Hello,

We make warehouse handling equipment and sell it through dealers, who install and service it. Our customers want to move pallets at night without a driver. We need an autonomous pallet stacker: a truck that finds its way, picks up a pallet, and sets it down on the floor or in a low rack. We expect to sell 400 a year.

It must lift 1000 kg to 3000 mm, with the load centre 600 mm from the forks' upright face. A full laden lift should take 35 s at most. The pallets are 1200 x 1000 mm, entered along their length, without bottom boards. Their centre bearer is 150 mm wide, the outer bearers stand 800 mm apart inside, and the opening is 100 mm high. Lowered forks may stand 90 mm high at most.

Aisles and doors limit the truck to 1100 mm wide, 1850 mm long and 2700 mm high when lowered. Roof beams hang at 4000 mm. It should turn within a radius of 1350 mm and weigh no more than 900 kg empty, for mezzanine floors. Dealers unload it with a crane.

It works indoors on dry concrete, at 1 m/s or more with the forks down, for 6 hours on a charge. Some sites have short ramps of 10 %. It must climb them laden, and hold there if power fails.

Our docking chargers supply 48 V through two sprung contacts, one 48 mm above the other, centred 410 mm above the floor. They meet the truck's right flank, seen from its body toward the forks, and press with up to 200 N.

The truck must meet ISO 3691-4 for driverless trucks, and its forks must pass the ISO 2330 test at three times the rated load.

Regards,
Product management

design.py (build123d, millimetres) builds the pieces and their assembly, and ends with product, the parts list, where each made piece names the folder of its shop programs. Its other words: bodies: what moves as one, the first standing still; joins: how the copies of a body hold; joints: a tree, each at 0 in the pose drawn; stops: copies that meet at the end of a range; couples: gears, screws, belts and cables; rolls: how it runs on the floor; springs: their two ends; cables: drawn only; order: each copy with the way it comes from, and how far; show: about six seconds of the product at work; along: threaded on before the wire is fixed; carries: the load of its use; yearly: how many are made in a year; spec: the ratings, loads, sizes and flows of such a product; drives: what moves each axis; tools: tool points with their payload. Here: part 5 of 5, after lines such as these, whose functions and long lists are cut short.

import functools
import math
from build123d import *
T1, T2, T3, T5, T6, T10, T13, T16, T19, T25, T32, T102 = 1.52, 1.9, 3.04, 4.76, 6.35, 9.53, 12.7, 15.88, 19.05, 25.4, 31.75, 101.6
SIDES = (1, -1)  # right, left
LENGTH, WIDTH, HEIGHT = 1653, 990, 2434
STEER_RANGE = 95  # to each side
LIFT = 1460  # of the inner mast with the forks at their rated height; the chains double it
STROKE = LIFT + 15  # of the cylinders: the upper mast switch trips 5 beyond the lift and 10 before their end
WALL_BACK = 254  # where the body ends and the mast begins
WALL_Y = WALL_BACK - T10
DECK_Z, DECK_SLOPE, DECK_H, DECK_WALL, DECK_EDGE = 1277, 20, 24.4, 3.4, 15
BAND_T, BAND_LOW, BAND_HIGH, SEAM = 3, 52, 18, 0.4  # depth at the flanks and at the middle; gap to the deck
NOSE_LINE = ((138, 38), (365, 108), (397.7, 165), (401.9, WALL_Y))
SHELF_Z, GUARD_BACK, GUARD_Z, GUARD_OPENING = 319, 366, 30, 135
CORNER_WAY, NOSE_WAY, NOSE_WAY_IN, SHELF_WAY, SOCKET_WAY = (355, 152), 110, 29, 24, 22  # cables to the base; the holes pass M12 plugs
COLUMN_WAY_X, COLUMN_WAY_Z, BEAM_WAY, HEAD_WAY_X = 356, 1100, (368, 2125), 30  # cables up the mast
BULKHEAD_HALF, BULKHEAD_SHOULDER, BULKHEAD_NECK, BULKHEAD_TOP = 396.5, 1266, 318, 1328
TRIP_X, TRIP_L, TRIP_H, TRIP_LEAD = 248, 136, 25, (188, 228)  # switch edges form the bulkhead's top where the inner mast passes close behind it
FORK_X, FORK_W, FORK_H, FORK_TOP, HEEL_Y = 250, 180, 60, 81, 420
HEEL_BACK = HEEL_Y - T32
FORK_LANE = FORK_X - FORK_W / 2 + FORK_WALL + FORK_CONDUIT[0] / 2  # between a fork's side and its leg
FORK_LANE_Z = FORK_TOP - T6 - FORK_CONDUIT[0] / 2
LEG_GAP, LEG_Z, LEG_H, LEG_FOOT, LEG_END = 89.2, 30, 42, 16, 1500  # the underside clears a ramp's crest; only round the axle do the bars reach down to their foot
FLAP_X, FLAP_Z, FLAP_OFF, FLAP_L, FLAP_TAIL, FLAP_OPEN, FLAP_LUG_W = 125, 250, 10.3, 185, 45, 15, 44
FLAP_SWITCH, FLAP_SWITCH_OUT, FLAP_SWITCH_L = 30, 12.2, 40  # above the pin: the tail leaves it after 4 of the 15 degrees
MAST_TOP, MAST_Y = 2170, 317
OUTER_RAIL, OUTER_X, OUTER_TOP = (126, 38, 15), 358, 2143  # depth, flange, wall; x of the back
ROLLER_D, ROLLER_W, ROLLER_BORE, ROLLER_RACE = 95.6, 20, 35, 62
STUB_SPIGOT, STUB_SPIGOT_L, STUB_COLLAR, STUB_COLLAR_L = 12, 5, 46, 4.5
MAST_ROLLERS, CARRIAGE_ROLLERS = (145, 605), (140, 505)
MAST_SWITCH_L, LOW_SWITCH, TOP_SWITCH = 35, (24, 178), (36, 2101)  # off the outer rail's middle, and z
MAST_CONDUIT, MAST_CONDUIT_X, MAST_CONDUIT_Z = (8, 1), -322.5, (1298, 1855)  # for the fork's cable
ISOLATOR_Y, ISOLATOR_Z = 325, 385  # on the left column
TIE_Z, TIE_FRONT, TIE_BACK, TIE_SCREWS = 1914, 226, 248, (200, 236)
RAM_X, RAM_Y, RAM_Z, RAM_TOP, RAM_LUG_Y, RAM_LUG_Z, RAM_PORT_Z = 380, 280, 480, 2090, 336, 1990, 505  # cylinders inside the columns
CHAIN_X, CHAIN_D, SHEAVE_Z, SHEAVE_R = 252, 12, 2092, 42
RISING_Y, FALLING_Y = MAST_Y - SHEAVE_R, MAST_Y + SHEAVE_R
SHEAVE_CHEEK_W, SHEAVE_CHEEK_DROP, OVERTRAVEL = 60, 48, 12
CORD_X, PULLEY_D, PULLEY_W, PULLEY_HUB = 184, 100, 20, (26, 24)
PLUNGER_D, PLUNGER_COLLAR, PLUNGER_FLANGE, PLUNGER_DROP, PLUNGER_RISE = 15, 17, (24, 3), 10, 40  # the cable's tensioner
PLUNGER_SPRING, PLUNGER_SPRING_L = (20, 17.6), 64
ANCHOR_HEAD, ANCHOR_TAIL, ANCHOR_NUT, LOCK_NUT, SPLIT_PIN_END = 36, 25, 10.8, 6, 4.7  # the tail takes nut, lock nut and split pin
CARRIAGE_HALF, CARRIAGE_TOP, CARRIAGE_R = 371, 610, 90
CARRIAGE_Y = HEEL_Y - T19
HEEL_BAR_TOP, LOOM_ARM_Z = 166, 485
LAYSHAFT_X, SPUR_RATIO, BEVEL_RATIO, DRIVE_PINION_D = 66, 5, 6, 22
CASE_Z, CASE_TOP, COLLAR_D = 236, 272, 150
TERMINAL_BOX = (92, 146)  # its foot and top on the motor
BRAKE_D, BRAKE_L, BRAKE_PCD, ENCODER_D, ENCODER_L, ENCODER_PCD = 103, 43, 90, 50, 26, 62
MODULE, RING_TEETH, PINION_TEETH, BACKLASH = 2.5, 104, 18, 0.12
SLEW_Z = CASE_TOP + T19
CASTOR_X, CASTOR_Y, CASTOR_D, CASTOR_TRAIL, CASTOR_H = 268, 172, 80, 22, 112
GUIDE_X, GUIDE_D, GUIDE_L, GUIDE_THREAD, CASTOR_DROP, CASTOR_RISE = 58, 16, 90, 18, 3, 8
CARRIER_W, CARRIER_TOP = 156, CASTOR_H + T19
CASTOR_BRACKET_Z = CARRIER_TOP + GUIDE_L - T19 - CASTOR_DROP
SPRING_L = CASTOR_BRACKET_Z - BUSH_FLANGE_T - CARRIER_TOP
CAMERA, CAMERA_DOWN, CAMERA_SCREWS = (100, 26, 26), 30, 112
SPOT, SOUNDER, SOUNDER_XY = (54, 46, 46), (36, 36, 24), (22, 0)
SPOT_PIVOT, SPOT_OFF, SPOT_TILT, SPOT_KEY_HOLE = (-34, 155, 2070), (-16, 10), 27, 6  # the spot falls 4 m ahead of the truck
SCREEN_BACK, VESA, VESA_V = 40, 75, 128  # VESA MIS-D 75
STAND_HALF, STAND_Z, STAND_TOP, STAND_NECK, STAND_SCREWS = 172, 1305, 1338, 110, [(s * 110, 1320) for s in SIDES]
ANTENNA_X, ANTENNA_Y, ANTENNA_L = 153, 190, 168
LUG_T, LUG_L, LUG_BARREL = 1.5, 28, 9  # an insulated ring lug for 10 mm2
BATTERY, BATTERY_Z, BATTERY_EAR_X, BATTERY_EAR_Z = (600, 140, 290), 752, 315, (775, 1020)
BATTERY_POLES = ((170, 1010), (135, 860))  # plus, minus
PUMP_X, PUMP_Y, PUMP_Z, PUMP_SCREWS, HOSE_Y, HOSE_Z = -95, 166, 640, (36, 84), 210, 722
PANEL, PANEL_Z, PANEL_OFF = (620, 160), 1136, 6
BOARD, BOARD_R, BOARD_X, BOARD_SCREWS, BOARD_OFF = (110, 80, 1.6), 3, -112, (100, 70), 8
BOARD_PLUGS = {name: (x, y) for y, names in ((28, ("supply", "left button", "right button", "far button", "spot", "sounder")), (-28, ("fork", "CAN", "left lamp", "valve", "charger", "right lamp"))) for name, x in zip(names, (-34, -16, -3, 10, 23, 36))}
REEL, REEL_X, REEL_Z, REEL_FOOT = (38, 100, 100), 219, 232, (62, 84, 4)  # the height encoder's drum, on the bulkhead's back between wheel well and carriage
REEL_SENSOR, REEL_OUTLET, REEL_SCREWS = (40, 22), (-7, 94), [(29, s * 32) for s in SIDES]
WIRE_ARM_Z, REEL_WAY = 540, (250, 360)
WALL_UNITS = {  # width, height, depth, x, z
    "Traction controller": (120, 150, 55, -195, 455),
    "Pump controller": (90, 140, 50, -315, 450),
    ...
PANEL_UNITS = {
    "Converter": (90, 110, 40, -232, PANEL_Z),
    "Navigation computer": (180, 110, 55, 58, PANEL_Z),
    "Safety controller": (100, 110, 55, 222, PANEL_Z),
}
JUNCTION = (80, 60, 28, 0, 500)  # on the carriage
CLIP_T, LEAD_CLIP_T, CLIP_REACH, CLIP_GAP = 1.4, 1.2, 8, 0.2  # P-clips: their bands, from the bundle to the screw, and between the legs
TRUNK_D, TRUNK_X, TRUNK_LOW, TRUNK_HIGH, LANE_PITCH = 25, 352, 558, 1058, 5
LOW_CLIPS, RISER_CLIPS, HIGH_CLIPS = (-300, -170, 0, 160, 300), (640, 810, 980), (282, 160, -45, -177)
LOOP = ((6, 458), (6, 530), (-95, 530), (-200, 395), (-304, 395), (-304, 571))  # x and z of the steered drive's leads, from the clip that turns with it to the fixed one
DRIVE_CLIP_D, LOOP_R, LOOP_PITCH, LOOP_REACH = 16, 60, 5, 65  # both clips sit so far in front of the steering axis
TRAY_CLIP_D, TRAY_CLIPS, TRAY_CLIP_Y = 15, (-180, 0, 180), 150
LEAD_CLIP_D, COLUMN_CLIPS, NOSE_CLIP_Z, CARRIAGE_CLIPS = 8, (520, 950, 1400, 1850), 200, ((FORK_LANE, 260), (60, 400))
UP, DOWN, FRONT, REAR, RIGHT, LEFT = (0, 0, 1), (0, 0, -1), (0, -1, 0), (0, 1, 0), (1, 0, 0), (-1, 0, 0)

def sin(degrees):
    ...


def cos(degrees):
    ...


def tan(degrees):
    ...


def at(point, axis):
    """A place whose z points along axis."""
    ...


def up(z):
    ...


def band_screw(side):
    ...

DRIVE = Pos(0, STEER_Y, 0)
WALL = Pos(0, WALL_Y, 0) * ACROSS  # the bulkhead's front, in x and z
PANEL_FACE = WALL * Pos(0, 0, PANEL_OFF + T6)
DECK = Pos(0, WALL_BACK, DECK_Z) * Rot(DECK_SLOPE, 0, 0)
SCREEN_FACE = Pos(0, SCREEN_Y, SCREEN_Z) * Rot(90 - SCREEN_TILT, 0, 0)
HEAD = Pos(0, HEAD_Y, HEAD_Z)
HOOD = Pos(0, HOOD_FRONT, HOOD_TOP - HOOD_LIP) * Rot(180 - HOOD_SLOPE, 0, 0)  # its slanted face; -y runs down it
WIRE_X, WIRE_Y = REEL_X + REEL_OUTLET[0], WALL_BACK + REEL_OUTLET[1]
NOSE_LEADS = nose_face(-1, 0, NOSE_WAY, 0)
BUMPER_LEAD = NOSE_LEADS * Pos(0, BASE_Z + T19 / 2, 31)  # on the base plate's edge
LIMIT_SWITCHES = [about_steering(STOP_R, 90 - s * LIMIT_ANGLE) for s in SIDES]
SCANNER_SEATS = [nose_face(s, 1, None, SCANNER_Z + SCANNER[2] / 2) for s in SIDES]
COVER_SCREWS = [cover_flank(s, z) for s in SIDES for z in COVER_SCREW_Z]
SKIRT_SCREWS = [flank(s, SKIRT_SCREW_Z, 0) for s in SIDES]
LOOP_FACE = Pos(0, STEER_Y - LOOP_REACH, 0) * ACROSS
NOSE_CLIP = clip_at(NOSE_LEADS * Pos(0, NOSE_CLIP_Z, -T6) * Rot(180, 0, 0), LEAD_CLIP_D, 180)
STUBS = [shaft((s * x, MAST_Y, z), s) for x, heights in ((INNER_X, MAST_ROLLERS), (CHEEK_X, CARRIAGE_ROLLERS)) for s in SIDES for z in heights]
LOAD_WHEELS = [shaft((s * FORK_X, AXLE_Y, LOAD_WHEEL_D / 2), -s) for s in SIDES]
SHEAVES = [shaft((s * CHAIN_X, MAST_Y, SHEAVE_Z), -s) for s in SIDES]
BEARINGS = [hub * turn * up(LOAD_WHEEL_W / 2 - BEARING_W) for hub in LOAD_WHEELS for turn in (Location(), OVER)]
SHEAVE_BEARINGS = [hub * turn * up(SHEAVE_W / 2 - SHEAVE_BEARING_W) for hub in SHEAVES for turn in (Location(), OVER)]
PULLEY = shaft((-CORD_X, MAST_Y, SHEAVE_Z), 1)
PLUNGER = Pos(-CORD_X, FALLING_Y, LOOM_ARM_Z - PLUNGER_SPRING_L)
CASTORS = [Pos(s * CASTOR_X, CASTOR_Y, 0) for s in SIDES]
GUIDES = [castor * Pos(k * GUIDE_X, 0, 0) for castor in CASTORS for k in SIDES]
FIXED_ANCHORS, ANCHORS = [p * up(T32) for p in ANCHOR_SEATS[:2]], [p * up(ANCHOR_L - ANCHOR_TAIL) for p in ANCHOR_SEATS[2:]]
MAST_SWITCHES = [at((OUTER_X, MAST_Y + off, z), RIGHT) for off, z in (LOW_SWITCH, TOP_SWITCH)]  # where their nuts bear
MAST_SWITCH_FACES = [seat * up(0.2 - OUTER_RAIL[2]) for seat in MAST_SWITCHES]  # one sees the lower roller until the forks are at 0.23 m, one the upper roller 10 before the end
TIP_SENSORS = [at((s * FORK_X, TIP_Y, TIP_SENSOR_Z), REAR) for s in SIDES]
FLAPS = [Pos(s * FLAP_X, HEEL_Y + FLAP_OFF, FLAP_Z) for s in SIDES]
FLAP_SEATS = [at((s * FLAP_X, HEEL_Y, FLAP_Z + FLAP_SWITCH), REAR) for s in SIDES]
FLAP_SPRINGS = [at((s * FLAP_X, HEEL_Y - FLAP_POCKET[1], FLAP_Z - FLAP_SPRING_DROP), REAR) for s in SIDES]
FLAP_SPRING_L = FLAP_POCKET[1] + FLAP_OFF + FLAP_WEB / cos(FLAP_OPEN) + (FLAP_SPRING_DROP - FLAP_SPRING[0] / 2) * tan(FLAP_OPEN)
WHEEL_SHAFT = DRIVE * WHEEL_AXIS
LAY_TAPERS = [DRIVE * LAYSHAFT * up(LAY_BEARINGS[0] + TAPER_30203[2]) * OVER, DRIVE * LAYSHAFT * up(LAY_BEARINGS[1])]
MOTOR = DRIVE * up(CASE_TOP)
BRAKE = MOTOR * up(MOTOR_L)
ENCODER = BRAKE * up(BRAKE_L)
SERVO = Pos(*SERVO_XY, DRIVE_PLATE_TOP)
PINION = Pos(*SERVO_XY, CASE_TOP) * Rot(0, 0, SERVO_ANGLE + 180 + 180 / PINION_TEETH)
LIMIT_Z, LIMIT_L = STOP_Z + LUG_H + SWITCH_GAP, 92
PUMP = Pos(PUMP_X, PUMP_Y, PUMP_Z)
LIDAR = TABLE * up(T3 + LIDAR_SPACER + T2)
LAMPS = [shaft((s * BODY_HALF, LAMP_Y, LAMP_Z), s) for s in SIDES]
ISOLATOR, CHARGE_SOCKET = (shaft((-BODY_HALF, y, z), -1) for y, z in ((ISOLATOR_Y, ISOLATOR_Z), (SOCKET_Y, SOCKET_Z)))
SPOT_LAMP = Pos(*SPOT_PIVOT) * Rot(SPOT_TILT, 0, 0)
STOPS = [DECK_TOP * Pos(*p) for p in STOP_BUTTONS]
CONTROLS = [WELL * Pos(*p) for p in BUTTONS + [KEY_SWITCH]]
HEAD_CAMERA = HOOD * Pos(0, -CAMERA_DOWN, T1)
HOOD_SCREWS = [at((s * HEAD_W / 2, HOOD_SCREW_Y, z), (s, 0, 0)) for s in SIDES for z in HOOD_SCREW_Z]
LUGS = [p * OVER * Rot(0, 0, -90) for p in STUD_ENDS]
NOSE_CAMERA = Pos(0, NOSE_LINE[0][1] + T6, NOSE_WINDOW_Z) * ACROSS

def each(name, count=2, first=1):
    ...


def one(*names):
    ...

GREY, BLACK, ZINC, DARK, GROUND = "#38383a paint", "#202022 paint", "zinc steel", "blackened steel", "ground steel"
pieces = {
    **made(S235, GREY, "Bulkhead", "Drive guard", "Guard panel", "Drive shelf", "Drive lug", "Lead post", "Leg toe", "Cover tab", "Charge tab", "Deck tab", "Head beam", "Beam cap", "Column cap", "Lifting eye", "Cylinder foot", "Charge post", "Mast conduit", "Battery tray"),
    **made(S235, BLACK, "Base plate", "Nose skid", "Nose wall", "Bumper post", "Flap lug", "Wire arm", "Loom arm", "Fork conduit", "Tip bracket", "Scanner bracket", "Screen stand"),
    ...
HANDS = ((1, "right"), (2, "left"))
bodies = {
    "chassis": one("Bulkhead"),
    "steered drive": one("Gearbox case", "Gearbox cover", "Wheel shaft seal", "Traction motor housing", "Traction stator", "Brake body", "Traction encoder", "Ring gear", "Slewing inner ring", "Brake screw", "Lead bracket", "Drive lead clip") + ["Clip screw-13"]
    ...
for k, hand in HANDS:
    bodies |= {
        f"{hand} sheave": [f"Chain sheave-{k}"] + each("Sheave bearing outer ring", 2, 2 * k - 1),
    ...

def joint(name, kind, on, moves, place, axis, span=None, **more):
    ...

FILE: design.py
joints = [
    joint("steering", "hinge", "chassis", "steered drive", DRIVE * up(SLEW_Z), UP, [-STEER_RANGE, STEER_RANGE]),
    joint("steering pinion", "hinge", "chassis", "pinion", PINION, UP),
    joint("traction", "hinge", "steered drive", "drive wheel", WHEEL_SHAFT, RIGHT),
    joint("layshaft", "hinge", "steered drive", "layshaft", LAY_TAPERS[1], UP),
    joint("rotor", "hinge", "steered drive", "rotor", MOTOR, UP),
    joint("lift", "slide", "chassis", "inner mast", Pos(0, MAST_Y, MAST_ROLLERS[0]), UP, [0, STROKE]),
    joint("forks", "slide", "inner mast", "carriage", Pos(0, MAST_Y, CARRIAGE_ROLLERS[0]), UP, [0, STROKE + OVERTRAVEL]),
    joint("cable pulley", "hinge", "inner mast", "cable pulley", PULLEY, RIGHT),
    joint("cable tensioner", "slide", "carriage", "plunger", PLUNGER * up(PLUNGER_SPRING_L), UP, [-PLUNGER_DROP, PLUNGER_RISE], holds_by="load"),  # the cable's pull holds it against its spring
    *[joint(f"roller {k}", "hinge", "inner mast" if k < 5 else "carriage", f"roller {k}", stub * up(STUB_COLLAR_L + ROLLER_W / 2), RIGHT) for k, stub in enumerate(STUBS, 1)],
]
stops = [
    {"joint": "forks", "at": STROKE + OVERTRAVEL, "between": ["Carriage cheek-1", "Sheave cheek-2"]},
    {"joint": "cable tensioner", "at": -PLUNGER_DROP, "between": ["Cable gland-2", "Loom arm-1"]},
    {"joint": "cable tensioner", "at": PLUNGER_RISE, "between": ["Cable plunger-1", "Loom arm-1"]},
]
springs = [{"copy": "Plunger spring-1", "from": ["carriage", list((PLUNGER * up(PLUNGER_SPRING_L)).position)], "to": ["plunger", list(PLUNGER.position)]}]
for k, hand in HANDS:
    castor = CASTORS[k - 1]
    joints += [
        joint(f"{hand} sheave", "hinge", "inner mast", f"{hand} sheave", SHEAVES[k - 1], RIGHT),
        joint(f"{hand} load wheel", "hinge", "chassis", f"{hand} load wheel", LOAD_WHEELS[k - 1], RIGHT),
        joint(f"{hand} flap", "hinge", "carriage", f"{hand} flap", FLAPS[k - 1], RIGHT, [-FLAP_OPEN, 0]),
        joint(f"{hand} castor spring", "slide", "chassis", f"{hand} castor carrier", castor * up(CASTOR_BRACKET_Z), UP, [-CASTOR_DROP, CASTOR_RISE]),  # it drops into a dip of the floor and rises over a bump
        joint(f"{hand} castor swivel", "hinge", f"{hand} castor carrier", f"{hand} castor fork", castor * up(CASTOR_H - 13), UP),
        joint(f"{hand} castor wheels", "hinge", f"{hand} castor fork", f"{hand} castor wheels", castor * Pos(0, -CASTOR_TRAIL, CASTOR_D / 2), RIGHT),
    ]
    stops += [
        *[{"joint": f"{hand} flap", "at": end, "between": [f"Pallet flap-{k}", "Carriage plate-1"]} for end in (-FLAP_OPEN, 0)],
        {"joint": f"{hand} castor spring", "at": -CASTOR_DROP, "between": [f"Guide screw-{2 * k}", f"Castor bracket-{k}"]},
        {"joint": f"{hand} castor spring", "at": CASTOR_RISE, "between": [f"Castor carrier-{k}", f"Guide bush-{2 * k}"]},
    ]
    springs += [{"copy": f"Castor spring-{n}", "from": ["chassis", list((GUIDES[n - 1] * up(CARRIER_TOP + SPRING_L)).position)], "to": [f"{hand} castor carrier", list((GUIDES[n - 1] * up(CARRIER_TOP)).position)]} for n in (2 * k - 1, 2 * k)]
    springs += [{"copy": f"Flap spring-{k}", "from": ["carriage", list(FLAP_SPRINGS[k - 1].position)], "to": [f"{hand} flap", list((FLAP_SPRINGS[k - 1] * up(FLAP_SPRING_L)).position)]}]

couples = [
    {"follows": "steering pinion", "drive": "steering", "ratio": -RING_TEETH / PINION_TEETH, "between": ["Steering pinion-1", "Ring gear-1"]},
    {"follows": "layshaft", "drive": "traction", "ratio": BEVEL_RATIO, "between": ["Layshaft-1", "Wheel shaft-1"], "unit": True},
    {"follows": "rotor", "drive": "layshaft", "ratio": -SPUR_RATIO, "between": ["Input pinion-1", "Layshaft-1"], "unit": True},
    {"follows": "forks", "drive": "lift", "ratio": 1, "cable": True},  # two leaf chains, drawn as cords of their depth
]


def joined(how, piece, *others):
    return [[piece, other, how] for other in others]


joins = (joined("weld", "Bulkhead-1", *one("Base plate", "Nose wall", "Drive shelf", "Charge tab"), *each("Drive guard"), *each("Leg bar"), *each("Inner leg bar"), *each("Leg web", 4), *each("Outer rail"), *each("Cover tab", 4), *each("Deck tab"))  # MAG
         + joined("weld", "Base plate-1", *each("Nose skid")) + joined("weld", "Nose wall-1", *one("Base plate", "Drive shelf")) + joined("weld", "Drive shelf-1", *each("Drive guard"), *each("Drive lug", 4), "Lead post-1") + joined("press", "Drive plate-1", *each("Steering stop"))
         + joined("weld", "Outer rail-1", "Charge post-1") + joined("weld", "Outer rail-2", "Mast conduit-1")
         + joined("weld", "Carriage plate-1", *one("Heel bar", "Wire arm", "Loom arm"), *each("Carriage cheek"), *each("Flap lug"), *each("Chain lug"))
         + joined("weld", "Top beam-1", "Top rib-1", *each("Inner rail"), *each("Sheave cheek", 4)) + joined("weld", "Head side-1", *one("Head floor", "Right head ear", "Lidar table"))
         + joined("weld", "Head side-2", *one("Head floor", "Left head ear", "Lidar table")) + joined("weld", "Camera hood-1", "Hood lid-1")
         + joined("press", "Traction rotor-1", "Input pinion-1")  # the flat carries the torque
         + joined("glue", "Base plate-1", "Bumper strip-1") + joined("glue", "Bulkhead-1", *each("Trip edge"))
         + joined("glue", "Front cover-1", *each("Grip"))
         + joined("snap", "Lidar table-1", "Grommet-1") + joined("snap", "Screen stand-1", "Grommet-2") + joined("snap", "Head beam-1", *each("Beam grommet")) + joined("snap", "Drive shelf-1", *each("Shelf grommet", 3)))
for k, hand in HANDS:
    bars = [f"Leg bar-{k}", f"Inner leg bar-{k}"]
    joins += (joined("weld", f"Leg web-{2 * k - 1}", *bars) + joined("weld", f"Leg web-{2 * k}", *bars) + joined("weld", f"Leg toe-{k}", *bars) + joined("weld", f"Drive guard-{k}", bars[1])
              + joined("weld", f"Castor back-{k}", f"Castor bracket-{k}", *each("Castor gusset", 2, 2 * k - 1)) + joined("weld", f"Castor bracket-{k}", *each("Castor gusset", 2, 2 * k - 1))
              + joined("weld", f"Outer rail-{k}", bars[0], "Head beam-1", "Tie bar-1", f"Column cap-{k}", f"Cylinder foot-{k}") + joined("weld", f"Column cap-{k}", f"Lifting eye-{k}") + joined("weld", "Head beam-1", f"Beam cap-{k}")
              + joined("weld", f"Inner rail-{k}", "Top rib-1", "Lower tie-1", *each("Roller stub", 2, 2 * k - 1)) + joined("weld", f"Carriage cheek-{k}", f"Chain lug-{k}", *each("Roller stub", 2, 2 * k + 3)) + joined("weld", f"Fork top-{k}", *each("Fork side", 2, 2 * k - 1), f"Fork conduit-{k}")
              + joined("weld", f"{hand.title()} fork heel-1", "Carriage plate-1", "Heel bar-1", f"Carriage cheek-{k}", f"Fork top-{k}", *each("Fork side", 2, 2 * k - 1))  # the fork by butt welds of full penetration, preheated and ground flush
              + joined("press", f"Shear pin-{k}", f"Anchor block-{k}", "Tie bar-1")
              + joined("press", f"Axle pin-{k}", bars[0], f"Load axle-{k}") + joined("press", f"Sheave lock pin-{k}", f"Sheave cheek-{2 * k - 1}", f"Sheave pin-{k}") + joined("press", f"Flap lug-{k}", f"Flap pin-{k}")
              + joined("press", f"Load wheel hub-{k}", *each("Bearing outer ring", 2, 2 * k - 1)) + joined("press", f"Chain sheave-{k}", *each("Sheave bearing outer ring", 2, 2 * k - 1))
              + joined("press", f"Castor bracket-{k}", *each("Guide bush", 2, 2 * k - 1)) + joined("press", f"Steering stop-{k}", f"Stop buffer-{k}"))
for k in range(1, 9):
    joins += joined("press", f"Roller stub-{k}", f"Roller inner ring-{k}", f"Side pad-{k}")


# Cables and hoses
# The leads end in keyed plugs, which pass their holes before the slit grommets go in; the plugs, and the ties between the clips, are left out

to = dict  # moves along the axes, one after the other
TOP, BOTTOM = 1, -1
RED, LEAD, POWER, DATA, HOSE = "red rubber", "black rubber", "orange rubber", "grey rubber", "black rubber"


def into(point, axes):
    """Moves that end at point."""
    return {axis: point["xyz".index(axis)] for axis in axes}


def terminal(name, row, along):
    """A point on a unit's upper or lower row of terminals."""
    w, h, d, x, z = {**WALL_UNITS, **PANEL_UNITS}[name]
    return x + along, (PANEL_FACE if name in PANEL_UNITS else WALL).position.Y - d, z + row * (h / 2 - 14)


def plug(name):
    return tuple((PANEL_FACE * Pos(BOARD_X, PANEL_Z, BOARD_OFF + BOARD[2]) * Pos(*BOARD_PLUGS[name])).position)


def on(place, *point):
    return tuple((place * Pos(*point)).position)


def lead_of(place, side):
    """The start of a deck switch's lead."""
    return on(place, 12 * side, -10, -36), on(place, 12 * side, -26, -36)


def lay(d, finish, *steps):
    """A cable through points and moves, bent to three and a half diameters; a name sets the body that carries what follows, a number the radius of a bend that hangs free."""
    body, stations, radii = "chassis", [], {}
    for step in steps:
        if isinstance(step, str):
            body = step
        elif isinstance(step, (int, float)):
            radii[len(stations)] = step
        elif isinstance(step, dict):
            for axis, value in step.items():
                point = Vector([value if a == axis else v for a, v in zip("xyz", stations[-1][1])])
                stations += [(body, point)] * (point != stations[-1][1])
        else:
            stations.append((body, Vector(step)))
    ways = [(b[1] - a[1]).normalized() for a, b in zip(stations, stations[1:])]
    through = [(*stations[0], ways[0])]
    for k, ((body, p), a, b) in enumerate(zip(stations[1:], ways, ways[1:]), 1):
        reach, holder = radii.get(k, 3.5 * d) * tan(a.get_angle(b) / 2), stations[k - 1][0] if k in radii else body
        through += [(holder, p - a * reach, a), (body, p + b * reach, b)] if reach > 0.1 else []
    through.append((*stations[-1], ways[-1]))
    return {"d": d, "finish": finish, "through": [[body, [round(v, 2) for v in p], [round(v, 3) for v in way]] for body, p, way in through]}


def over_sheave(x, front, rear):
    """Joins two runs that hang down from a sheave of the inner mast."""
    arc = [["inner mast", [x, MAST_Y - SHEAVE_R * cos(a), SHEAVE_Z + SHEAVE_R * sin(a)], [0, sin(a), cos(a)]] for a in range(0, 181, 45)]
    return {**front, "through": [[body, p, [-v for v in way]] for body, p, way in front["through"][::-1]] + arc + rear["through"]}


def lane(k):
    """Lane k of the trunk: its y on the bulkhead, and how far it lies outside the trunk's middle line."""
    u, v = [(i + row / 2, row * cos(30)) for row in range(-2, 3) for i in range(-2, 3) if abs(i + row) < 3][k]
    return WALL_Y - CLIP_T - TRUNK_D / 2 + u * LANE_PITCH, v * LANE_PITCH


def low_run(k, x):
    return to(z=TRUNK_LOW - lane(k)[1], y=lane(k)[0], x=x)


def high_run(k, end):
    """Along the panel, and out to a terminal above it."""
    return to(z=TRUNK_HIGH + lane(k)[1], y=lane(k)[0] - PANEL_OFF - T6, x=end[0]), to(y=min(end[1] - 27, 175)), into(end, "zy")


def riser(k, end):
    y, out = lane(k)
    return (TRUNK_X + out, y, RISER_CLIPS[0] - 35), to(z=RISER_CLIPS[-1] + 15), (TRUNK_X + out, y - PANEL_OFF - T6, TRUNK_HIGH + out), *high_run(k, end)


def trunk(k, end):
    """The whole way from the lower run to the panel."""
    return low_run(k, TRUNK_X + lane(k)[1]), *riser(k, end)


def to_steering(k, along):
    end = terminal("Steering controller", BOTTOM, along)
    return low_run(k, end[0]), to(y=172), into(end, "zy")


def safety(k):
    """Terminal k of the safety controller's lower row."""
    return terminal("Safety controller", BOTTOM, 6.5 * k - 42)


def in_loop(angle, end=0):
    """Where the lead at angle in the bundle passes a clip of the service loop."""
    return on(LOOP_FACE, LOOP[end][0] + LOOP_PITCH * cos(angle), LOOP[end][1], CLIP_T + DRIVE_CLIP_D / 2 - LOOP_PITCH * sin(angle))


def service_loop(angle):
    """That lead's way between both clips: an arch, and a bight that hangs."""
    out, points, steps = LOOP_PITCH * cos(angle), [Vector(p) for p in LOOP], ["chassis"]
    for before, p, after in zip(points, points[1:], points[2:]):
        a, b = (p - before).normalized(), (after - p).normalized()
        corner = p + (a + b).cross(Vector(UP)) * (out / (1 + a.dot(b)))
        steps += [LOOP_R + out * math.copysign(1, a.cross(b).Z), (corner.X, in_loop(angle)[1], corner.Y)]
    return steps + [in_loop(angle, -1)]


def to_traction(along, y, z):
    """From the loop's fixed clip over and down to the traction controller."""
    end = terminal("Traction controller", TOP, along)
    return to(z=z), (end[0], y, z), into(end, "zy")


def trip_lead(side, z, end):
    """From a trip edge down through the deck, and along under it."""
    x, y = TRIP_LEAD
    return lay(3, LEAD, (side * x, WALL_Y, BULKHEAD_TOP - TRIP_H + 8), to(y=y, z=z, x=end[0]), to(y=160), into(end, "zy"))


def down_column(side, off, z):
    """Through the clips on an outer rail's back, down to below the cylinder's foot."""
    return (side * RAIL_RUN, MAST_Y + LEAD_CLIP_D / 2 + CLIP_REACH + off, COLUMN_CLIPS[-1] + 30), to(z=z)


def up_nose(off, x):
    """Through the clip and the grommet in the wheel's well, and up between two controllers."""
    wall = -T6 - LEAD_CLIP_T - LEAD_CLIP_D / 2
    return on(NOSE_LEADS, off, NOSE_CLIP_Z - 45, wall), on(NOSE_LEADS, off, NOSE_CLIP_Z + 30, wall), on(NOSE_LEADS, off, SHELF_Z - 25, -NOSE_WAY_IN), to(z=360), (x, 180, 360)


def up_carriage(side, off, x):
    """Through the upper clip on the carriage's back, into the junction box."""
    middle, z = CARRIAGE_CLIPS[1]
    return (side * (middle + off), FORK_CLIP_Y, z - 35), to(z=z + 22), (side * x, JUNCTION_Y, JUNCTION_Z - 18), to(z=JUNCTION_Z)


CLEVIS = ANCHOR_HEAD - 8
PLUS_POLE, MINUS_POLE = ((-BATTERY[0] / 2 - 8, y, z) for y, z in BATTERY_POLES)
JUNCTION_Y, JUNCTION_Z = CARRIAGE_Y - 12, JUNCTION[4] - JUNCTION[1] / 2
FORK_CLIP_Y = CARRIAGE_Y - LEAD_CLIP_T - LEAD_CLIP_D / 2
RAIL_RUN = OUTER_X + LEAD_CLIP_T + LEAD_CLIP_D / 2
LOOM_Y = WALL_BACK - MAST_CONDUIT[0] / 2
BARRELS = [on(p, 0, -LUG_L, LUG_BARREL / 2) for p in LUGS]
TRAY_RUN = BATTERY_Z - T5 - CLIP_T - TRAY_CLIP_D / 2
MOTOR_CORES = ((45, -50, 118, 598), (-31, -42, 110, 598), (-107, -34, 101, 604))  # place in the bundle, terminal, and the way to it
BRAKE_LEAD, ENCODER_LEAD = 114, 180  # their places in the bundle

# Supply rails
#   48 V, 100 A fuse, 16 and 10 mm2: battery, main contactor, then the pump (55 A) and traction (30 A, 90 A peak) controllers;
#       all minus leads return through the isolator, whose handle is outside, on the left column
#   48 V, 20 A fuse, 2.5 mm2: from the traction controller's terminals to the steering controller (10 A, 30 A peak)
#   48 V, charging at 35 A: contact plate, charge contactor, main fuse; the plate is dead until the truck has docked
#   48 V, 25 A fuse, 4 mm2: the socket for a hand charger, straight to the battery; it wakes a flat one with the key off
#   48 V, 10 A fuse: key switch, then the converter and the key inputs of the three controllers, which feed their logic
#       and precharge their capacitors before the main contactor closes
#   24 V, 10 A from the converter: navigation computer, safety controller, IO board, and through them all sensors and lamps
#   24 V enable, 2 A fuse on the IO board: through two contacts of the safety controller, and on to nothing but the lowering valve
# Drives
#   traction motor (three cores of 6 mm2) and its encoder: traction controller
#   brake (24 V, 1 A): the safety controller switches both its poles, on the traction controller's request, and reads its armature's switch
#   these five leads are rated for torsion, and hang free for 0.55 m between two clips: 172 degrees a metre at full lock, in bends of 7.5 diameters or more
#   steering servo (4 x 1.5 mm2), its encoder and both limit switches: steering controller
#   pump motor (2 x 10 mm2) and pressure sensor: pump controller; lowering valve and charge contactor: IO board
# Stop circuit, on two channels
#   both stop buttons, the bumper, both trip edges, both scanners, both mast switches, both drives' safety encoders,
#       the brake's switch and the charging socket's pilot switch feed the safety controller
#   a scanner's field: the traction drive brakes on a watched ramp of 1.2 m/s2, then loses its torque, and the brake's supply is cut;
#       the pump's and the valve's enables drop; the contactor stays shut, and the truck goes on when the field is clear
#   a stop button or the bumper: the same, and then the main contactor opens, watched by its mirror contact; the blue button resets it
#   a trip edge: the pump's and the valve's enables drop, and the inner mast stands within 6 mm; the blue button resets it
#   a plug in the charging socket, or a brake that isn't seen to close at every stop: no drive gets torque
#   to push the truck by hand, the brake is lifted for as long as a button on the deck is held
#   the brake alone gives 1960 N at the tyre: it holds the laden truck on 11 % and stops it at 1.1 to 1.2 m/s2;
#       it stops the empty one at 0.27 g, which would tip at 0.28 g with the forks at 0.23 m
#   forks over 0.23 m (the lower mast switch), or forks first: 0.3 m/s at most; the upper mast switch stops the pump
#   lamps, sounder and the fork's sensors stay on in every stop
# Signals
#   lidar, cameras, height encoder, battery, screen and antennas: navigation computer
#   pallet switches and fork tip sensors (through the junction box), push buttons, lamps, spot and sounder: IO board
cables = [
    *[over_sheave(x, lay(CHAIN_D, DARK, (x, RISING_Y, SHEAVE_Z - 60), to(z=TIE_Z + T32 + CLEVIS)), lay(CHAIN_D, DARK, "carriage", (x, FALLING_Y, CARRIAGE_TOP), to(z=ANCHORS[0].position.Z + CLEVIS))) for x in (CHAIN_X, -CHAIN_X)],  # leaf chains BL444
    *[lay(12, HOSE, (PUMP_X + s * 24, HOSE_Y, HOSE_Z), to(x=s * RAM_X, z=RAM_PORT_Z, y=WALL_BACK + 1)) for s in SIDES],  # hoses DN6, G1/4; an elbow fitting makes the last bend
    lay(1, ZINC, (WIRE_X, WIRE_Y, REEL_Z + REEL[2] / 2 + 8), "carriage", to(z=WIRE_ARM_Z + T6)),  # the height encoder's wire

    lay(8, RED, PLUS_POLE, into(terminal("Main fuse", TOP, -8), "xzy")),  # battery plus
    lay(8, RED, terminal("Main fuse", BOTTOM, 0), to(y=150), (-361, 150, 811), terminal("Main contactor", TOP, -4)),  # fuse to contactor
    lay(8, RED, terminal("Main contactor", BOTTOM, -4), to(y=140), (-347, 140, 506), terminal("Pump controller", TOP, -32)),  # switched plus
    lay(8, LEAD, MINUS_POLE, to(x=-338), (-330, 118, 700), (-352, 122, 560), (-377, 150, 470), into(on(ISOLATOR, 12, -34, -27), "zy")),  # battery minus to the isolator
    lay(8, LEAD, on(ISOLATOR, -12, -34, -27), to(y=160), (-317, 160, 373), terminal("Pump controller", BOTTOM, -2)),  # minus from the isolator
    lay(7, RED, on(PUMP, -214, 0, 22), to(x=-370), (-313, 160, 506), terminal("Pump controller", TOP, 2)),  # pump motor
    lay(7, LEAD, on(PUMP, -214, 0, -22), to(x=-348), (-297, 160, 506), terminal("Pump controller", TOP, 18)),  # pump motor
    lay(7, RED, terminal("Pump controller", BOTTOM, 30), to(y=161), into(terminal("Traction controller", BOTTOM, -39), "xy")),  # plus to traction
    lay(7, LEAD, terminal("Pump controller", BOTTOM, 14), to(y=152), into(terminal("Traction controller", BOTTOM, -25), "xy")),  # minus to traction
    lay(8, POWER, terminal("Traction controller", BOTTOM, 20), to(y=161), (-114, 161, 409), terminal("Steering fuse", BOTTOM, 0)),  # to the steering fuse
    *[lay(4, finish, terminal("Steering fuse", TOP, off), to(y=190), *to_steering(k, along)) for finish, off, k, along in ((RED, 5, 17, -11), (LEAD, -5, 18, -24))],  # supply to steering
    lay(7, RED, BARRELS[0], to(y=162), (332, 162, 451), terminal("Charge contactor", TOP, 12)),  # charge plus
    lay(7, RED, terminal("Charge contactor", TOP, -12), to(y=135), (329, 140, 540), (329, TRAY_CLIP_Y + 3.7, TRAY_RUN), into(terminal("Main fuse", BOTTOM, 13), "xzy")),  # charge contactor to fuse
    lay(7, LEAD, BARRELS[1], to(y=165), (345, 120, 420), (340, 125, 560), (340, TRAY_CLIP_Y - 3.7, TRAY_RUN), to(x=-211, y=96), into(terminal("Traction controller", TOP, -16), "zy")),  # charge minus
    lay(5, RED, on(CHARGE_SOCKET, -8.6, -5, -25), to(z=440, y=178), to(z=735), (-387, 178, 775), to(z=830), (-365, 178, 884), terminal("Main fuse", BOTTOM, -13)),  # hand charger's plus
    lay(5, LEAD, on(CHARGE_SOCKET, -8.6, 5, -25), to(z=ISOLATOR_Z + 22)),  # hand charger's minus

    lay(7, POWER, on(SERVO, 42, 0, 150), to(x=236), (236, 150, 511), terminal("Steering controller", TOP, -4)),  # steering servo
    lay(6, DATA, on(SERVO, 42, 0, 184), to(x=222), (222, 150, 511), terminal("Steering controller", TOP, -18)),  # steering encoder
    *[lay(6, POWER, "steered drive", (*in_loop(angle)[:2], CASE_TOP + TERMINAL_BOX[1]), *service_loop(angle), *to_traction(*way)) for angle, *way in MOTOR_CORES],  # traction motor
    lay(5, LEAD, "steered drive", on(BRAKE, in_loop(BRAKE_LEAD)[0], -BRAKE_D / 2, 4), into(in_loop(BRAKE_LEAD), "y"), *service_loop(BRAKE_LEAD), to(z=595, y=160), (-287, 196, TRUNK_LOW), *trunk(11, safety(13))),  # brake and its switch
    lay(5, DATA, "steered drive", on(ENCODER, -11, -22, 18), (-36, in_loop(ENCODER_LEAD)[1], ENCODER.position.Z + 18), to(z=430), into(in_loop(ENCODER_LEAD), "x"), *service_loop(ENCODER_LEAD), *to_traction(-26, 112, 609)),  # traction encoder
    lay(3, DATA, (*LIMIT_SWITCHES[0], LIMIT_Z + LIMIT_L + 4), to(z=370), into(terminal("Steering controller", BOTTOM, 16), "xzy")),  # right steering limit
    lay(3, DATA, (*LIMIT_SWITCHES[1], LIMIT_Z + LIMIT_L + 4), to(z=368), (-131, lane(16)[0], 368), *to_steering(16, 10)),  # left steering limit
    lay(4, DATA, on(PUMP, 0, -72, -41), to(z=574, y=130, x=-282), to(y=165), into(terminal("Pump controller", TOP, 33), "zy")),  # pressure sensor
    lay(4, LEAD, on(PUMP, 18, -82, 20), to(x=-55), *trunk(9, plug("valve"))),  # lowering valve
    lay(4, LEAD, terminal("Charge contactor", BOTTOM, -12), to(y=176, x=367, z=530), *riser(13, plug("charger"))),  # charge contactor coil

    lay(4, RED, *lead_of(CONTROLS[-1], -1), to(z=1100), into(terminal("Main fuse", TOP, 10), "xzy")),  # fuse to key switch
    lay(4, RED, *lead_of(CONTROLS[-1], 0), to(z=1205, x=-235, y=165), into(terminal("Converter", TOP, -34), "zxy")),  # key switch to converter
    lay(4, RED, terminal("Pump controller", TOP, -22), to(y=176), *trunk(1, terminal("Converter", BOTTOM, -20))),  # key input
    lay(4, LEAD, terminal("Pump controller", TOP, -16), to(y=176), *trunk(2, terminal("Converter", BOTTOM, -34))),  # minus to converter
    lay(5, LEAD, terminal("Converter", TOP, 30), to(y=155), into(terminal("Navigation computer", TOP, -72), "xy")),  # 24 V
    lay(5, LEAD, terminal("Converter", BOTTOM, 28), to(y=165), *high_run(11, safety(0))),  # 24 V
    lay(5, LEAD, terminal("Safety controller", TOP, -40), to(y=145, z=1251), into(plug("supply"), "xzy")),  # 24 V and enable
    lay(5, DATA, terminal("Navigation computer", BOTTOM, 76), to(y=135), into(safety(1), "xy")),  # Ethernet
    lay(4, DATA, terminal("Navigation computer", BOTTOM, -76), to(y=155, z=1065), into(plug("CAN"), "xzy")),  # CAN
    lay(5, DATA, terminal("Steering controller", TOP, 16), to(y=160), *trunk(7, safety(10))),  # CAN, safe stop and safe torque off
    lay(5, DATA, terminal("Traction controller", TOP, -6), to(y=171), *to_steering(3, 4)),  # CAN, key input, safe stop and safe torque off
    lay(4, DATA, terminal("Traction controller", BOTTOM, -11), to(y=172, z=425), into(terminal("Pump controller", BOTTOM, -14), "xzy")),  # CAN and key input
    lay(4, DATA, (-PLUS_POLE[0], *PLUS_POLE[1:]), to(x=325, y=125, z=1065), into(terminal("Navigation computer", BOTTOM, 56), "xzy")),  # battery management

    lay(4, LEAD, terminal("Main contactor", TOP, -20), to(y=162), *high_run(6, safety(2))),  # main contactor's coil and mirror contact
    lay(4, DATA, terminal("Pump controller", TOP, -10), to(y=176), *trunk(5, safety(3))),  # the pump's enable
    lay(4, DATA, terminal("Traction controller", TOP, 1), to(y=171), *trunk(14, safety(6))),  # traction encoder, looped through
    lay(4, DATA, terminal("Steering controller", BOTTOM, 23), to(y=172), *trunk(12, safety(9))),  # steering encoder, looped through
    lay(3, DATA, on(MAST_SWITCH_FACES[0], 0, 0, MAST_SWITCH_L + 4), to(x=394, z=330), (RAIL_RUN, MAST_Y + LOW_SWITCH[0], 390), to(z=427, y=213), to(z=540), *riser(16, safety(7))),  # lower mast switch
    lay(3, DATA, on(MAST_SWITCH_FACES[1], 0, 0, MAST_SWITCH_L + 4), to(x=394, z=1960), *down_column(1, 2.3, 434), to(y=222, z=540), *riser(17, safety(8))),  # upper mast switch
    lay(5, DATA, on(SCANNER_SEATS[0], 0, 0, 1), on(SCANNER_SEATS[0], 0, 0, -28), to(z=520), *riser(3, safety(11))),  # right scanner
    lay(5, DATA, on(SCANNER_SEATS[1], 0, 0, 1), on(SCANNER_SEATS[1], 0, 0, -28), *trunk(4, safety(5))),  # left scanner
    lay(3, LEAD, on(BUMPER_LEAD, 0, 0, 0), on(BUMPER_LEAD, 0, 0, -55), *up_nose(-2.3, -266), *trunk(15, safety(4))),  # bumper
    lay(5, DATA, *lead_of(STOPS[0], 0), to(z=1177, y=155), into(terminal("Safety controller", TOP, 40), "xy")),  # right stop button
    lay(5, DATA, *lead_of(STOPS[1], 0), to(z=1205, y=130), to(z=1250), into(terminal("Safety controller", TOP, -14), "xzy")),  # left stop button
    lay(4, DATA, *lead_of(CONTROLS[0], -1), to(z=1205, y=135), to(z=1245), into(terminal("Safety controller", TOP, -27), "xzy")),  # reset button
    *[trip_lead(side, z, terminal("Safety controller", TOP, along)) for side, z, along in ((1, 1242, 20), (-1, 1232, -4))],  # trip edges
    lay(3, DATA, on(CHARGE_SOCKET, -10, 0, -32.5), to(z=432, y=lane(6)[0]), *trunk(6, safety(12))),  # the charging socket's pilot switch

    lay(4, DATA, *lead_of(CONTROLS[1], 0), to(z=1164, y=120), into(plug("left button"), "xy")),  # push button
    lay(4, DATA, *lead_of(CONTROLS[2], 0), to(z=1195, y=185), into(plug("right button"), "xzy")),  # push button
    lay(4, DATA, *lead_of(CONTROLS[3], 1), to(z=1200, x=-102, y=145), into(plug("far button"), "zy")),  # push button
    lay(5, DATA, on(SCREEN_FACE, 0, VESA_V - 25, -SCREEN_BACK), (0, ANTENNA_Y, 1342), to(z=1249, x=-35, y=151), into(terminal("Navigation computer", TOP, -46), "xzy")),  # screen
    lay(3, LEAD, (ANTENNA_X, ANTENNA_Y, STAND_Z + T3 - 12), to(z=1256, y=155, x=175), into(terminal("Navigation computer", TOP, 78), "zxy")),  # right antenna
    lay(3, LEAD, (-ANTENNA_X, ANTENNA_Y, STAND_Z + T3 - 12), to(z=1256, y=161), into(terminal("Navigation computer", TOP, -59), "xzy")),  # left antenna
    lay(4, DATA, on(NOSE_CAMERA, -CAMERA[0] / 2, 0, -4.5), to(x=-NOSE_LINE[0][0] + 4), on(NOSE_LEADS, 2, 115, -12), *up_nose(2, -260), *trunk(8, terminal("Navigation computer", BOTTOM, -52))),  # nose camera
    lay(5, DATA, (REEL_WAY[0], WALL_BACK + REEL_FOOT[2] + REEL[1] / 2, REEL_Z + REEL_SENSOR[0] / 2), to(z=REEL_WAY[1], y=lane(0)[0], x=196), *trunk(0, terminal("Navigation computer", BOTTOM, -30))),  # height encoder
    lay(6, DATA, on(LIDAR, 0, 0, 0), to(z=2275), (26, 186, 2215), to(z=2127, y=230, x=346), (366, 258, 2127), to(z=1090), to(y=155, z=1135), into(terminal("Navigation computer", TOP, 62), "xzy")),  # lidar
    lay(5, DATA, on(HEAD_CAMERA, 0, 0, 0), on(HEAD_CAMERA, 0, 0, -30), (32, 160, 2200), to(z=2137, y=238, x=354), (373, 257, 2137), to(z=1110), to(y=140), into(terminal("Navigation computer", TOP, 46), "xzy")),  # depth camera
    lay(4, LEAD, on(SPOT_LAMP, 4, SPOT_OFF[0] + SPOT[1] / 2, 14), on(SPOT_LAMP, 4, 25, 14), to(z=2126, y=231, x=-351), (-366, 257, 2126), to(z=1090), to(y=185, z=1120), into(plug("spot"), "xzy")),  # warning spot
    lay(4, LEAD, on(HEAD, *SOUNDER_XY, T3 + SOUNDER[2]), to(z=2137, x=-HEAD_WAY_X, y=238), to(x=-355), (-373, 257, 2137), to(z=1110), to(y=205, z=1195), into(plug("sounder"), "xzy")),  # sounder
    lay(4, LEAD, on(LAMPS[0], 0, 0, -16), to(x=373, z=1950), *down_column(1, -2, 441), to(y=lane(18)[0], z=540), *riser(18, plug("right lamp"))),  # right lamp
    lay(4, LEAD, on(LAMPS[1], 0, 0, -16), to(x=-373, z=1950), *down_column(-1, 0, 441), (-367, lane(10)[0], 441), *trunk(10, plug("left lamp"))),  # left lamp

    *[lay(3, DATA, "carriage", on(seat, 0, 0, FLAP_SWITCH_OUT - FLAP_SWITCH_L - 4), to(y=376, z=320), *up_carriage(s, -2.3, 14)) for s, seat in zip(SIDES, FLAP_SEATS)],  # pallet switches
    *[lay(4, DATA, "carriage", on(sensor, 0, 0, -38), to(y=LEG_END + 9), (s * FORK_LANE, LEG_END + 9, FORK_LANE_Z), to(y=HEEL_BACK - 9, z=200), (s * FORK_LANE, FORK_CLIP_Y, 240), to(z=295), *up_carriage(s, 2, 30)) for s, sensor in zip(SIDES, TIP_SENSORS)],  # fork tip sensors
    over_sheave(-CORD_X, lay(5, LEAD, (-CORD_X, RISING_Y, SHEAVE_Z - 60), to(z=1893), (-215, LOOM_Y, 1893), to(x=MAST_CONDUIT_X, z=1288), (MAST_CONDUIT_X, 239, 1272), to(z=1108, y=185), into(plug("fork"), "xy")),
                lay(5, LEAD, "plunger", (-CORD_X, FALLING_Y, LOOM_ARM_Z + 50), to(z=410), "carriage", to(z=365), (-110, JUNCTION_Y, 365), to(z=JUNCTION[4], x=-JUNCTION[0] / 2))),  # fork loom, with a loop for the plunger's travel
]


def put(names, way=None, travel=60):
    """One step of the assembly: the copies come from way."""
    return {"put": [names] if isinstance(names, str) else list(names), **({"from": list(way), "travel": travel} if way else {})}


def group(name, *steps):
    return {"group": name, "steps": list(steps)}


def normal(place, sign=1):
    return [sign * v for v in Plane(place).z_dir]


def along_own(name, places, first=1, travel=60, sign=1):
    """Each copy comes along the z of its own place."""
    return [put(f"{name}-{k}", normal(place, sign), travel) for k, place in enumerate(places, first)]


def outward(k, sign=1):
    return (sign * SIDES[k - 1], 0, 0)


def bearings(name, places, first, spacer):
    """Two ball bearings, pressed into a hub from its two ends, with a spacer between their inner rings."""
    near, far = (put([f"{name} inner ring-{n}", f"{name} outer ring-{n}"], normal(places[n - 1]), 20) for n in (first, first + 1))
    return [near, put(spacer, normal(places[first]), 80), far]


def axle(k, hub, first, way, travel):
    """A hub with its bearings and shims goes between two cheeks."""
    return [put(f"@{hub} {k}", way, travel), put(each("Shim", 2, first), way, travel)]


def rollers(first):
    return [step for n in range(first, first + 4) for step in (put([f"Roller inner ring-{n}", f"Mast roller-{n}"], normal(STUBS[n - 1]), 30), put(f"Pad shim-{n}", normal(STUBS[n - 1]), 15), put(f"Side pad-{n}", normal(STUBS[n - 1]), 15))]


def switch(place, n, head, contacts):
    """A deck switch: its body from above, its nut and contacts from below."""
    return [put(head, normal(place), 50), put(f"Panel nut-{n}", normal(place, -1), 20), put(contacts, normal(place, -1), 20)]


def clips(name, screw, count, first, way):
    return [put(each(name, count, first), way, 30), put(each(screw, count, first), way, 15)]


def secure(n):
    """Nut, lock nut and split pin under a chain's anchor."""
    return [put(f"Anchor nut-{n}", DOWN, 30), put(f"Anchor lock nut-{n}", DOWN, 30), {"put": [f"Split pin-{n}"], "in_place": "opened"}]


def both(steps):
    return [step for k, hand in HANDS for step in steps(k)]


order = [
    # Chassis weldment
    put("Bulkhead-1"), put("Base plate-1", FRONT), put(each("Nose skid"), DOWN), put(each("Drive guard"), REAR, 150), put("Nose wall-1", FRONT), put("Drive shelf-1", FRONT, 330), put(each("Drive lug", 4) + one("Lead post"), UP),
    *both(lambda k: [group(f"leg {k}", put(f"Inner leg bar-{k}"), put(each("Leg web", 2, 2 * k - 1) + [f"Leg toe-{k}"], outward(k)), put(f"Leg bar-{k}", outward(k))), put(f"@leg {k}", REAR, 140),
                     group(f"upright {k}", put(f"Outer rail-{k}"), put([f"Column cap-{k}", f"Cylinder foot-{k}"] + ["Charge post-1"] * (k == 1), outward(k)), put(f"Lifting eye-{k}", UP)), put(f"@upright {k}", REAR, 140)]),
    group("head beam", put("Head beam-1"), *both(lambda k: [put(f"Beam cap-{k}", outward(k))])), put(["@head beam"], FRONT), put(one("Tie bar", "Mast conduit"), FRONT),
    put(each("Cover tab", 4) + each("Deck tab") + one("Charge tab"), FRONT),

    # Wheels
    *both(lambda k: [group(f"load wheel {k}", put([f"Load wheel hub-{k}", f"Load wheel tyre-{k}"]), *bearings("Bearing", BEARINGS, 2 * k - 1, f"Wheel spacer-{k}")), *axle(k, "load wheel", 2 * k - 1, UP, 90), put(f"Load axle-{k}", outward(k), 150), put(f"Axle pin-{k}", UP)]),
    {"put": ["Nose camera-1"], "path": [[0, 22, 0], [0, 0, -120]]}, put(each("Nose screw", 4), FRONT), *clips("Lead clip", "Lead clip screw", 1, 9, normal(NOSE_CLIP)), put(each("Shelf grommet", 3), UP, 30),
    *both(lambda k: [group(f"castor {k}", put(f"Castor back-{k}"), put(f"Castor bracket-{k}", FRONT), put(each("Castor gusset", 2, 2 * k - 1), UP),
                           put(each("Guide bush", 2, 2 * k - 1), DOWN), put(each("Castor spring", 2, 2 * k - 1), DOWN, 80), put(f"Castor carrier-{k}", DOWN), put(each("Guide screw", 2, 2 * k - 1), UP, 110),
                           put([f"Castor plate-{k}", f"Castor fork-{k}", f"Castor wheels-{k}"], DOWN), put(each("Castor screw", 4, 4 * k - 3), DOWN, 120)),
                     put(f"@castor {k}", DOWN, 240), put(each("Castor bracket screw", 6, 6 * k - 5), REAR, 40)]),

    # Steered drive; the pinion is pressed on before the motor has its brake, with the shaft's tail on the anvil
    group("motor", put(one("Traction motor housing", "Traction stator", "Traction rotor") + each("Motor bearing inner ring") + each("Motor bearing outer ring")), put("Input pinion-1", DOWN, 40)),
    group("drive", put(one("Gearbox case", "Gearbox cover", "Wheel shaft", "Wheel shaft seal", "Layshaft") + each("Wheel bearing cone") + each("Wheel bearing cup") + each("Layshaft bearing cone") + each("Layshaft bearing cup")),
          put(one("Drive wheel centre", "Drive tyre"), LEFT, 140), put(each("Wheel screw", 5), LEFT),
          put("Ring gear-1", UP), put(one("Slewing inner ring", "Slewing outer ring"), UP), put(each("Ring gear screw", 8), UP, 80),
          put("@motor", UP, 100), put(each("Motor screw", 4), UP, 180),
          put(one("Brake body", "Brake disc"), UP, 80), put("Lead bracket-1", UP), put(one("Brake screw") + each("Lead bracket screw"), UP), put(one("Traction encoder", "Encoder disc"), UP), put(each("Encoder screw"), UP),
          group("drive plate", put("Drive plate-1"), put(each("Steering stop"), DOWN, 30), put(each("Stop buffer"), DOWN, 30), put(each("Steering limit switch"), UP, 100), put(each("Switch nut"), UP), put(each("Switch nut", 2, 3), DOWN, 70)),
          put("@drive plate", UP, 280), put(each("Slewing screw", 8), UP), put(each("Drive shim", 4), UP)),
    put("@drive", DOWN, 520), put(each("Drive plate screw", 4), DOWN, 320),
    put(one("Steering servo", "Servo shaft"), UP, 90), put(each("Servo screw", 4), UP, 210), put("Steering pinion-1", DOWN, 30), put("Pinion washer-1", DOWN, 20), put("Pinion screw-1", DOWN, 20),
    put("Guard panel-1", REAR), put(each("Guard panel screw", 6), REAR),
    put("Height encoder-1", REAR), put(each("Reel screw"), REAR, 20), *along_own("Mast switch", MAST_SWITCHES, travel=30), *along_own("Switch nut", MAST_SWITCHES, 9, 35),
    *clips("Trunk clip", "Clip screw", 8, 1, FRONT), put(each("Drive lead clip"), FRONT, 30), put(each("Clip screw", 2, 13), FRONT, 15),
    put("Battery tray-1", FRONT), put(each("Tray screw", 4), FRONT), *[put(each(name, 3), DOWN, 30) for name in ("Tray clip", "Tray clip washer", "Tray clip screw")], put(one("Pump manifold", "Pump motor", "Gear pump", "Oil tank"), FRONT, 220), put(each("Pump screw", 4), REAR, 300),

    # Carriage and inner mast
    group("carriage", put("Carriage plate-1"), put("Heel bar-1", DOWN), put(one("Right fork heel", "Left fork heel"), DOWN),
          *both(lambda k: [group(f"cheek {k}", put(f"Carriage cheek-{k}"), put(each("Roller stub", 2, 2 * k + 3), outward(k))), put(f"@cheek {k}", FRONT), put(f"Chain lug-{k}", FRONT),
                           group(f"fork {k}", put(f"Fork top-{k}"), put(each("Fork side", 2, 2 * k - 1), DOWN), put(f"Fork conduit-{k}", DOWN)), put(f"@fork {k}", REAR)]),
          put(one("Wire arm", "Loom arm"), FRONT), put(each("Flap lug"), REAR), *rollers(5),
          put(each("Pallet switch"), FRONT), put(each("Switch nut", 2, 5), FRONT), put(each("Switch nut", 2, 7), REAR), put(each("Flap spring"), REAR), put(each("Pallet flap"), REAR), *both(lambda k: [put(f"Flap pin-{k}", outward(k, -1), 55)]),
          *both(lambda k: [group(f"tip {k}", put(f"Tip bracket-{k}"), put(f"Fork tip sensor-{k}", REAR), put(f"Tip sensor nut-{k}", FRONT)), put(f"@tip {k}", DOWN)]), put(each("Tip screw", 8), UP),
          put("Fork junction box-1", FRONT), put(each("Unit screw", 2, 21), FRONT), *clips("Lead clip", "Lead clip screw", 4, 10, FRONT),
          put("Plunger spring-1", DOWN), put("Cable plunger-1", DOWN, 100), put("Cable gland-2", UP),
          put(each("Anchor nut", 2, 5), UP), put(each("Chain anchor"), UP, 110), *secure(3), *secure(4)),
    group("mast", put("Top beam-1"), put(each("Sheave cheek", 4), DOWN),
          *both(lambda k: [group(f"rail {k}", put(f"Inner rail-{k}"), put(each("Roller stub", 2, 2 * k - 1), outward(k))), put(f"@rail {k}", DOWN, 100)]), put(one("Lower tie", "Top rib"), FRONT), *rollers(1),
          *both(lambda k: [group(f"sheave {k}", put(f"Chain sheave-{k}"), *bearings("Sheave bearing", SHEAVE_BEARINGS, 2 * k - 1, f"Sheave spacer-{k}")), *axle(k, "sheave", 2 * k + 3, DOWN, 100), put(f"Sheave pin-{k}", outward(k, -1), 95), put(f"Sheave lock pin-{k}", REAR)]),
          put(one("Cable pulley", "Pulley hub"), DOWN, 110), put("Pulley screw-1", RIGHT), put("@carriage", DOWN, 620)),
    *both(lambda k: [{"put": [("Right", "Left")[k - 1] + " cylinder barrel-1", f"Cylinder rod-{k}"], "path": [[0, 0, 22], [SIDES[k - 1] * 70, 0, 0]]}, put(f"Cylinder screw-{k}", outward(k)), *clips("Lead clip", "Lead clip screw", 4, 4 * k - 3, outward(k))]),
    put("@mast", UP, 2250), put(each("Rod washer"), UP), put(each("Rod screw"), UP),
    *both(lambda k: [group(f"anchor {k}", put(f"Anchor block-{k}"), put(f"Shear pin-{k}", FRONT, 20), put(f"Fixed anchor-{k}", UP, 70), *secure(k)), put(f"@anchor {k}", REAR, 200)]), put(each("Anchor block screw", 4), REAR, 80), put("Cable gland-1", UP),

    # Power and controls
    {"put": ["Pump controller-1"], "path": [[0, -56, 0], [50, 0, 0], [0, -160, 0]]}, put([f"{name}-1" for name in WALL_UNITS if name != "Pump controller"], FRONT, 30), put(each("Unit screw", 14), FRONT, 20),
    group("panel", put("Electronics panel-1"), put(one(*PANEL_UNITS), FRONT), put(each("Unit screw", 6, 15), FRONT), put(each("Board standoff", 4), FRONT), put("IO board-1", FRONT), put(each("Board screw", 4), FRONT)),
    put(each("Panel spacer", 4), FRONT), put("@panel", FRONT, 100), put(each("Panel screw", 4), FRONT), *clips("Trunk clip", "Clip screw", 4, 9, FRONT),
    put("Battery-1", FRONT, 200), put(each("Battery screw", 4), FRONT),

    # Columns and head
    *both(lambda k: [group(f"column {k}", put(("Right", "Left")[k - 1] + " column cover-1"), put([f"Signal lamp-{k}", f"Signal dome-{k}"], outward(k)), put(f"Panel nut-{7 + k}", outward(k, -1), 20),
                           *[*switch(ISOLATOR, 10, one("Isolator body", "Isolator handle"), "Isolator contacts-1"), put("Charge socket-1", LEFT), put("Panel nut-11", RIGHT, 40)] * (k == 2)),
                     {"put": [f"@column {k}"], "from": list(outward(k)), "travel": 160}, put(each("Column screw", 4, 8 * k - 7), FRONT, 20), put(each("Column screw", 4, 8 * k - 3), REAR, 15)]),
    group("head", put("Head floor-1"), *both(lambda k: [put(f"Head side-{k}", outward(k))]), put("Right head ear-1", RIGHT), put("Left head ear-1", LEFT), put("Lidar table-1", UP), put("Grommet-1", UP, 10), put(each("Lidar spacer", 4), UP), put("Lidar plate-1", UP), put(one("Navigation lidar", "Lidar window"), UP),
          put(each("Lidar screw", 4), DOWN), put(one("Table screw") + each("Guard post"), UP), put(each("Guard screw"), DOWN), put("Lidar guard-1", UP), put(each("Guard screw", 2, 3), UP),
          group("spot", put("Spot bracket-1"), put("Warning spot-1", UP), *both(lambda k: [put(f"Spot pivot screw-{k}", outward(k), 15)])), put("@spot", FRONT, 100), put(each("Spot screw"), DOWN), put(each("Spot nut"), UP, 9),
          put("Sounder-1", FRONT, 100), put(each("Sounder screw"), DOWN),
          group("hood", put("Camera hood-1"), put("Hood lid-1", UP), put("Camera visor-1", normal(HOOD)), put("Depth camera-1", normal(HOOD)), put(each("Camera screw"), normal(HOOD)), put(each("Camera nut"), normal(HOOD, -1), 15)),
          put("@hood", FRONT), *along_own("Hood screw", HOOD_SCREWS), *along_own("Hood nut", HOOD_SCREWS, travel=15, sign=-1)),
    put(each("Beam grommet"), FRONT, 15), put("@head", FRONT), put(each("Head screw", 4), FRONT),

    # Deck and sensors
    group("deck", put("Deck-1"), put(each("Stop legend"), normal(DECK)),
          *both(lambda k: switch(DECK, k, [f"Emergency stop body-{k}", f"Emergency stop button-{k}"], f"Emergency stop contacts-{k}")),
          *[step for n, cap in enumerate(one("Reset button") + each("Push button", 3), 1) for step in switch(DECK, n + 2, [f"Button body-{n}", cap], f"Button contacts-{n}")],
          *switch(DECK, 7, one("Key switch", "Key"), "Key switch contacts-1")),
    put(each("Trip edge"), UP, 30), put("@deck", normal(DECK), 100), put(each("Deck sleeve"), normal(DECK)), put(each("Deck screw"), normal(DECK)),
    group("screen", put("Screen stand-1"), put("Grommet-2", UP, 10), put(each("Antenna"), UP), put(each("Antenna nut"), DOWN)), put("@screen", UP), put(each("Stand screw"), FRONT, 20),
    put(one("Touch screen", "Screen glass"), normal(SCREEN_FACE)), put(each("Screen screw", 4), normal(SCREEN_FACE, -1), 20),
    put("Bumper strip-1", FRONT, 300), put(each("Bumper post"), REAR, 150), put(each("Post screw", 4), DOWN),
    *both(lambda k: [put(f"Scanner bracket-{k}", normal(SCANNER_SEATS[k - 1])), put(each("Scanner bracket screw", 2, 2 * k - 1), normal(SCANNER_SEATS[k - 1])), put([f"Safety scanner-{k}", f"Scanner window-{k}"], normal(SCANNER_SEATS[k - 1]), 80),
                     *along_own("Scanner screw", [SCANNER_SEATS[k - 1] * at((0, 0, 0), (s, 0, 0)) for s in SIDES], 2 * k - 1, 15)]),
    group("charging plate", put("Charge insulator-1"), put(each("Charge contact"), RIGHT), put(each("Contact screw", 4) + each("Contact stud"), RIGHT), put(each("Stud sleeve"), LEFT), put(each("Stud insulator"), LEFT), put(each("Cable lug"), LEFT), put(each("Stud nut"), LEFT)),
    put("@charging plate", RIGHT), put(each("Charge plate sleeve"), RIGHT), put(each("Charge plate screw"), RIGHT),

    # Cover and skirt come last; with their six screws out they come off, and all else stays
    group("cover", put("Front cover-1"), *both(lambda k: [put(f"Grip-{k}", outward(k))]), *along_own("Band shim", map(band_screw, SIDES)), put("Band-1", UP), *along_own("Band sleeve", map(band_screw, SIDES)), *along_own("Band washer", map(band_screw, SIDES)), *along_own("Band screw", map(band_screw, SIDES)), *along_own("Band washer", map(band_screw, SIDES), 3, sign=-1), *along_own("Band nut", map(band_screw, SIDES), sign=-1)),
    {"put": ["@cover"], "path": [[0, -95, SEAM - 95 * tan(DECK_SLOPE)], [0, -200, 0]]}, put("Skirt-1", FRONT, 260), *along_own("Cover sleeve", COVER_SCREWS), *along_own("Cover screw", COVER_SCREWS + SKIRT_SCREWS),
]


product = {
    "name": "Autonomous pallet stacker forklift, 1000 kg, 3 m lift",
    "yearly": 400,
    "pieces": pieces,
    "bodies": bodies,
    "joins": joins,
    "joints": joints,
    "stops": stops,
    "couples": couples,
    "springs": springs,
    "cables": cables,
    "order": order,
    "rolls": {"along": list(FRONT), "driven_by": "traction",
              "wheels": [["traction", "Drive tyre-1"]] + [[f"{hand} {wheel}", f"{piece}-{k}"] for k, hand in HANDS for wheel, piece in (("load wheel", "Load wheel tyre"), ("castor wheels", "Castor wheels"))]},
    "drives": [
        {"joint": "traction", "by": one("Traction stator", "Traction rotor"), "rated": 105, "peak": 310, "speed": 600, "brake": True},  # 3.8 N m x 30 x 0.92; 1.2 m/s
        {"joint": "steering", "by": one("Steering servo", "Servo shaft"), "rated": 150, "peak": 250, "speed": 60},  # 28 N m x 104 / 18 x 0.93
        {"joint": "lift", "by": one("Right cylinder barrel", "Cylinder rod"), "rated": 27700, "peak": 31400, "speed": 68, "brake": True},  # both cylinders together: 2 kW at the laden 5.8 l/min, and the relief valve; the check valve is the brake
    ],
    "tools": [{"on": "Fork top-1", "at": [0, HEEL_Y + 600, FORK_TOP], "payload_kg": 1000}],  # the load centre, midway between both forks
    "carries": [{"on": each("Fork top"), "newtons": 9810}],
    "show": [{"move": {"traction": -250}, "seconds": 1.2}, {"move": {"lift": LIFT}, "seconds": 2}, {"move": {"lift": 60}, "seconds": 1.4}, {"move": {"traction": 0}, "seconds": 1},
             {"move": {"steering": 90}, "seconds": 0.7}, {"move": {"steering": 0, "lift": 0}, "seconds": 0.7}],
    "spec": {"size": [WIDTH, LENGTH, HEIGHT], "grams": 780000,
             "volts": 48, "watts": 450, "run_hours": 6},
}
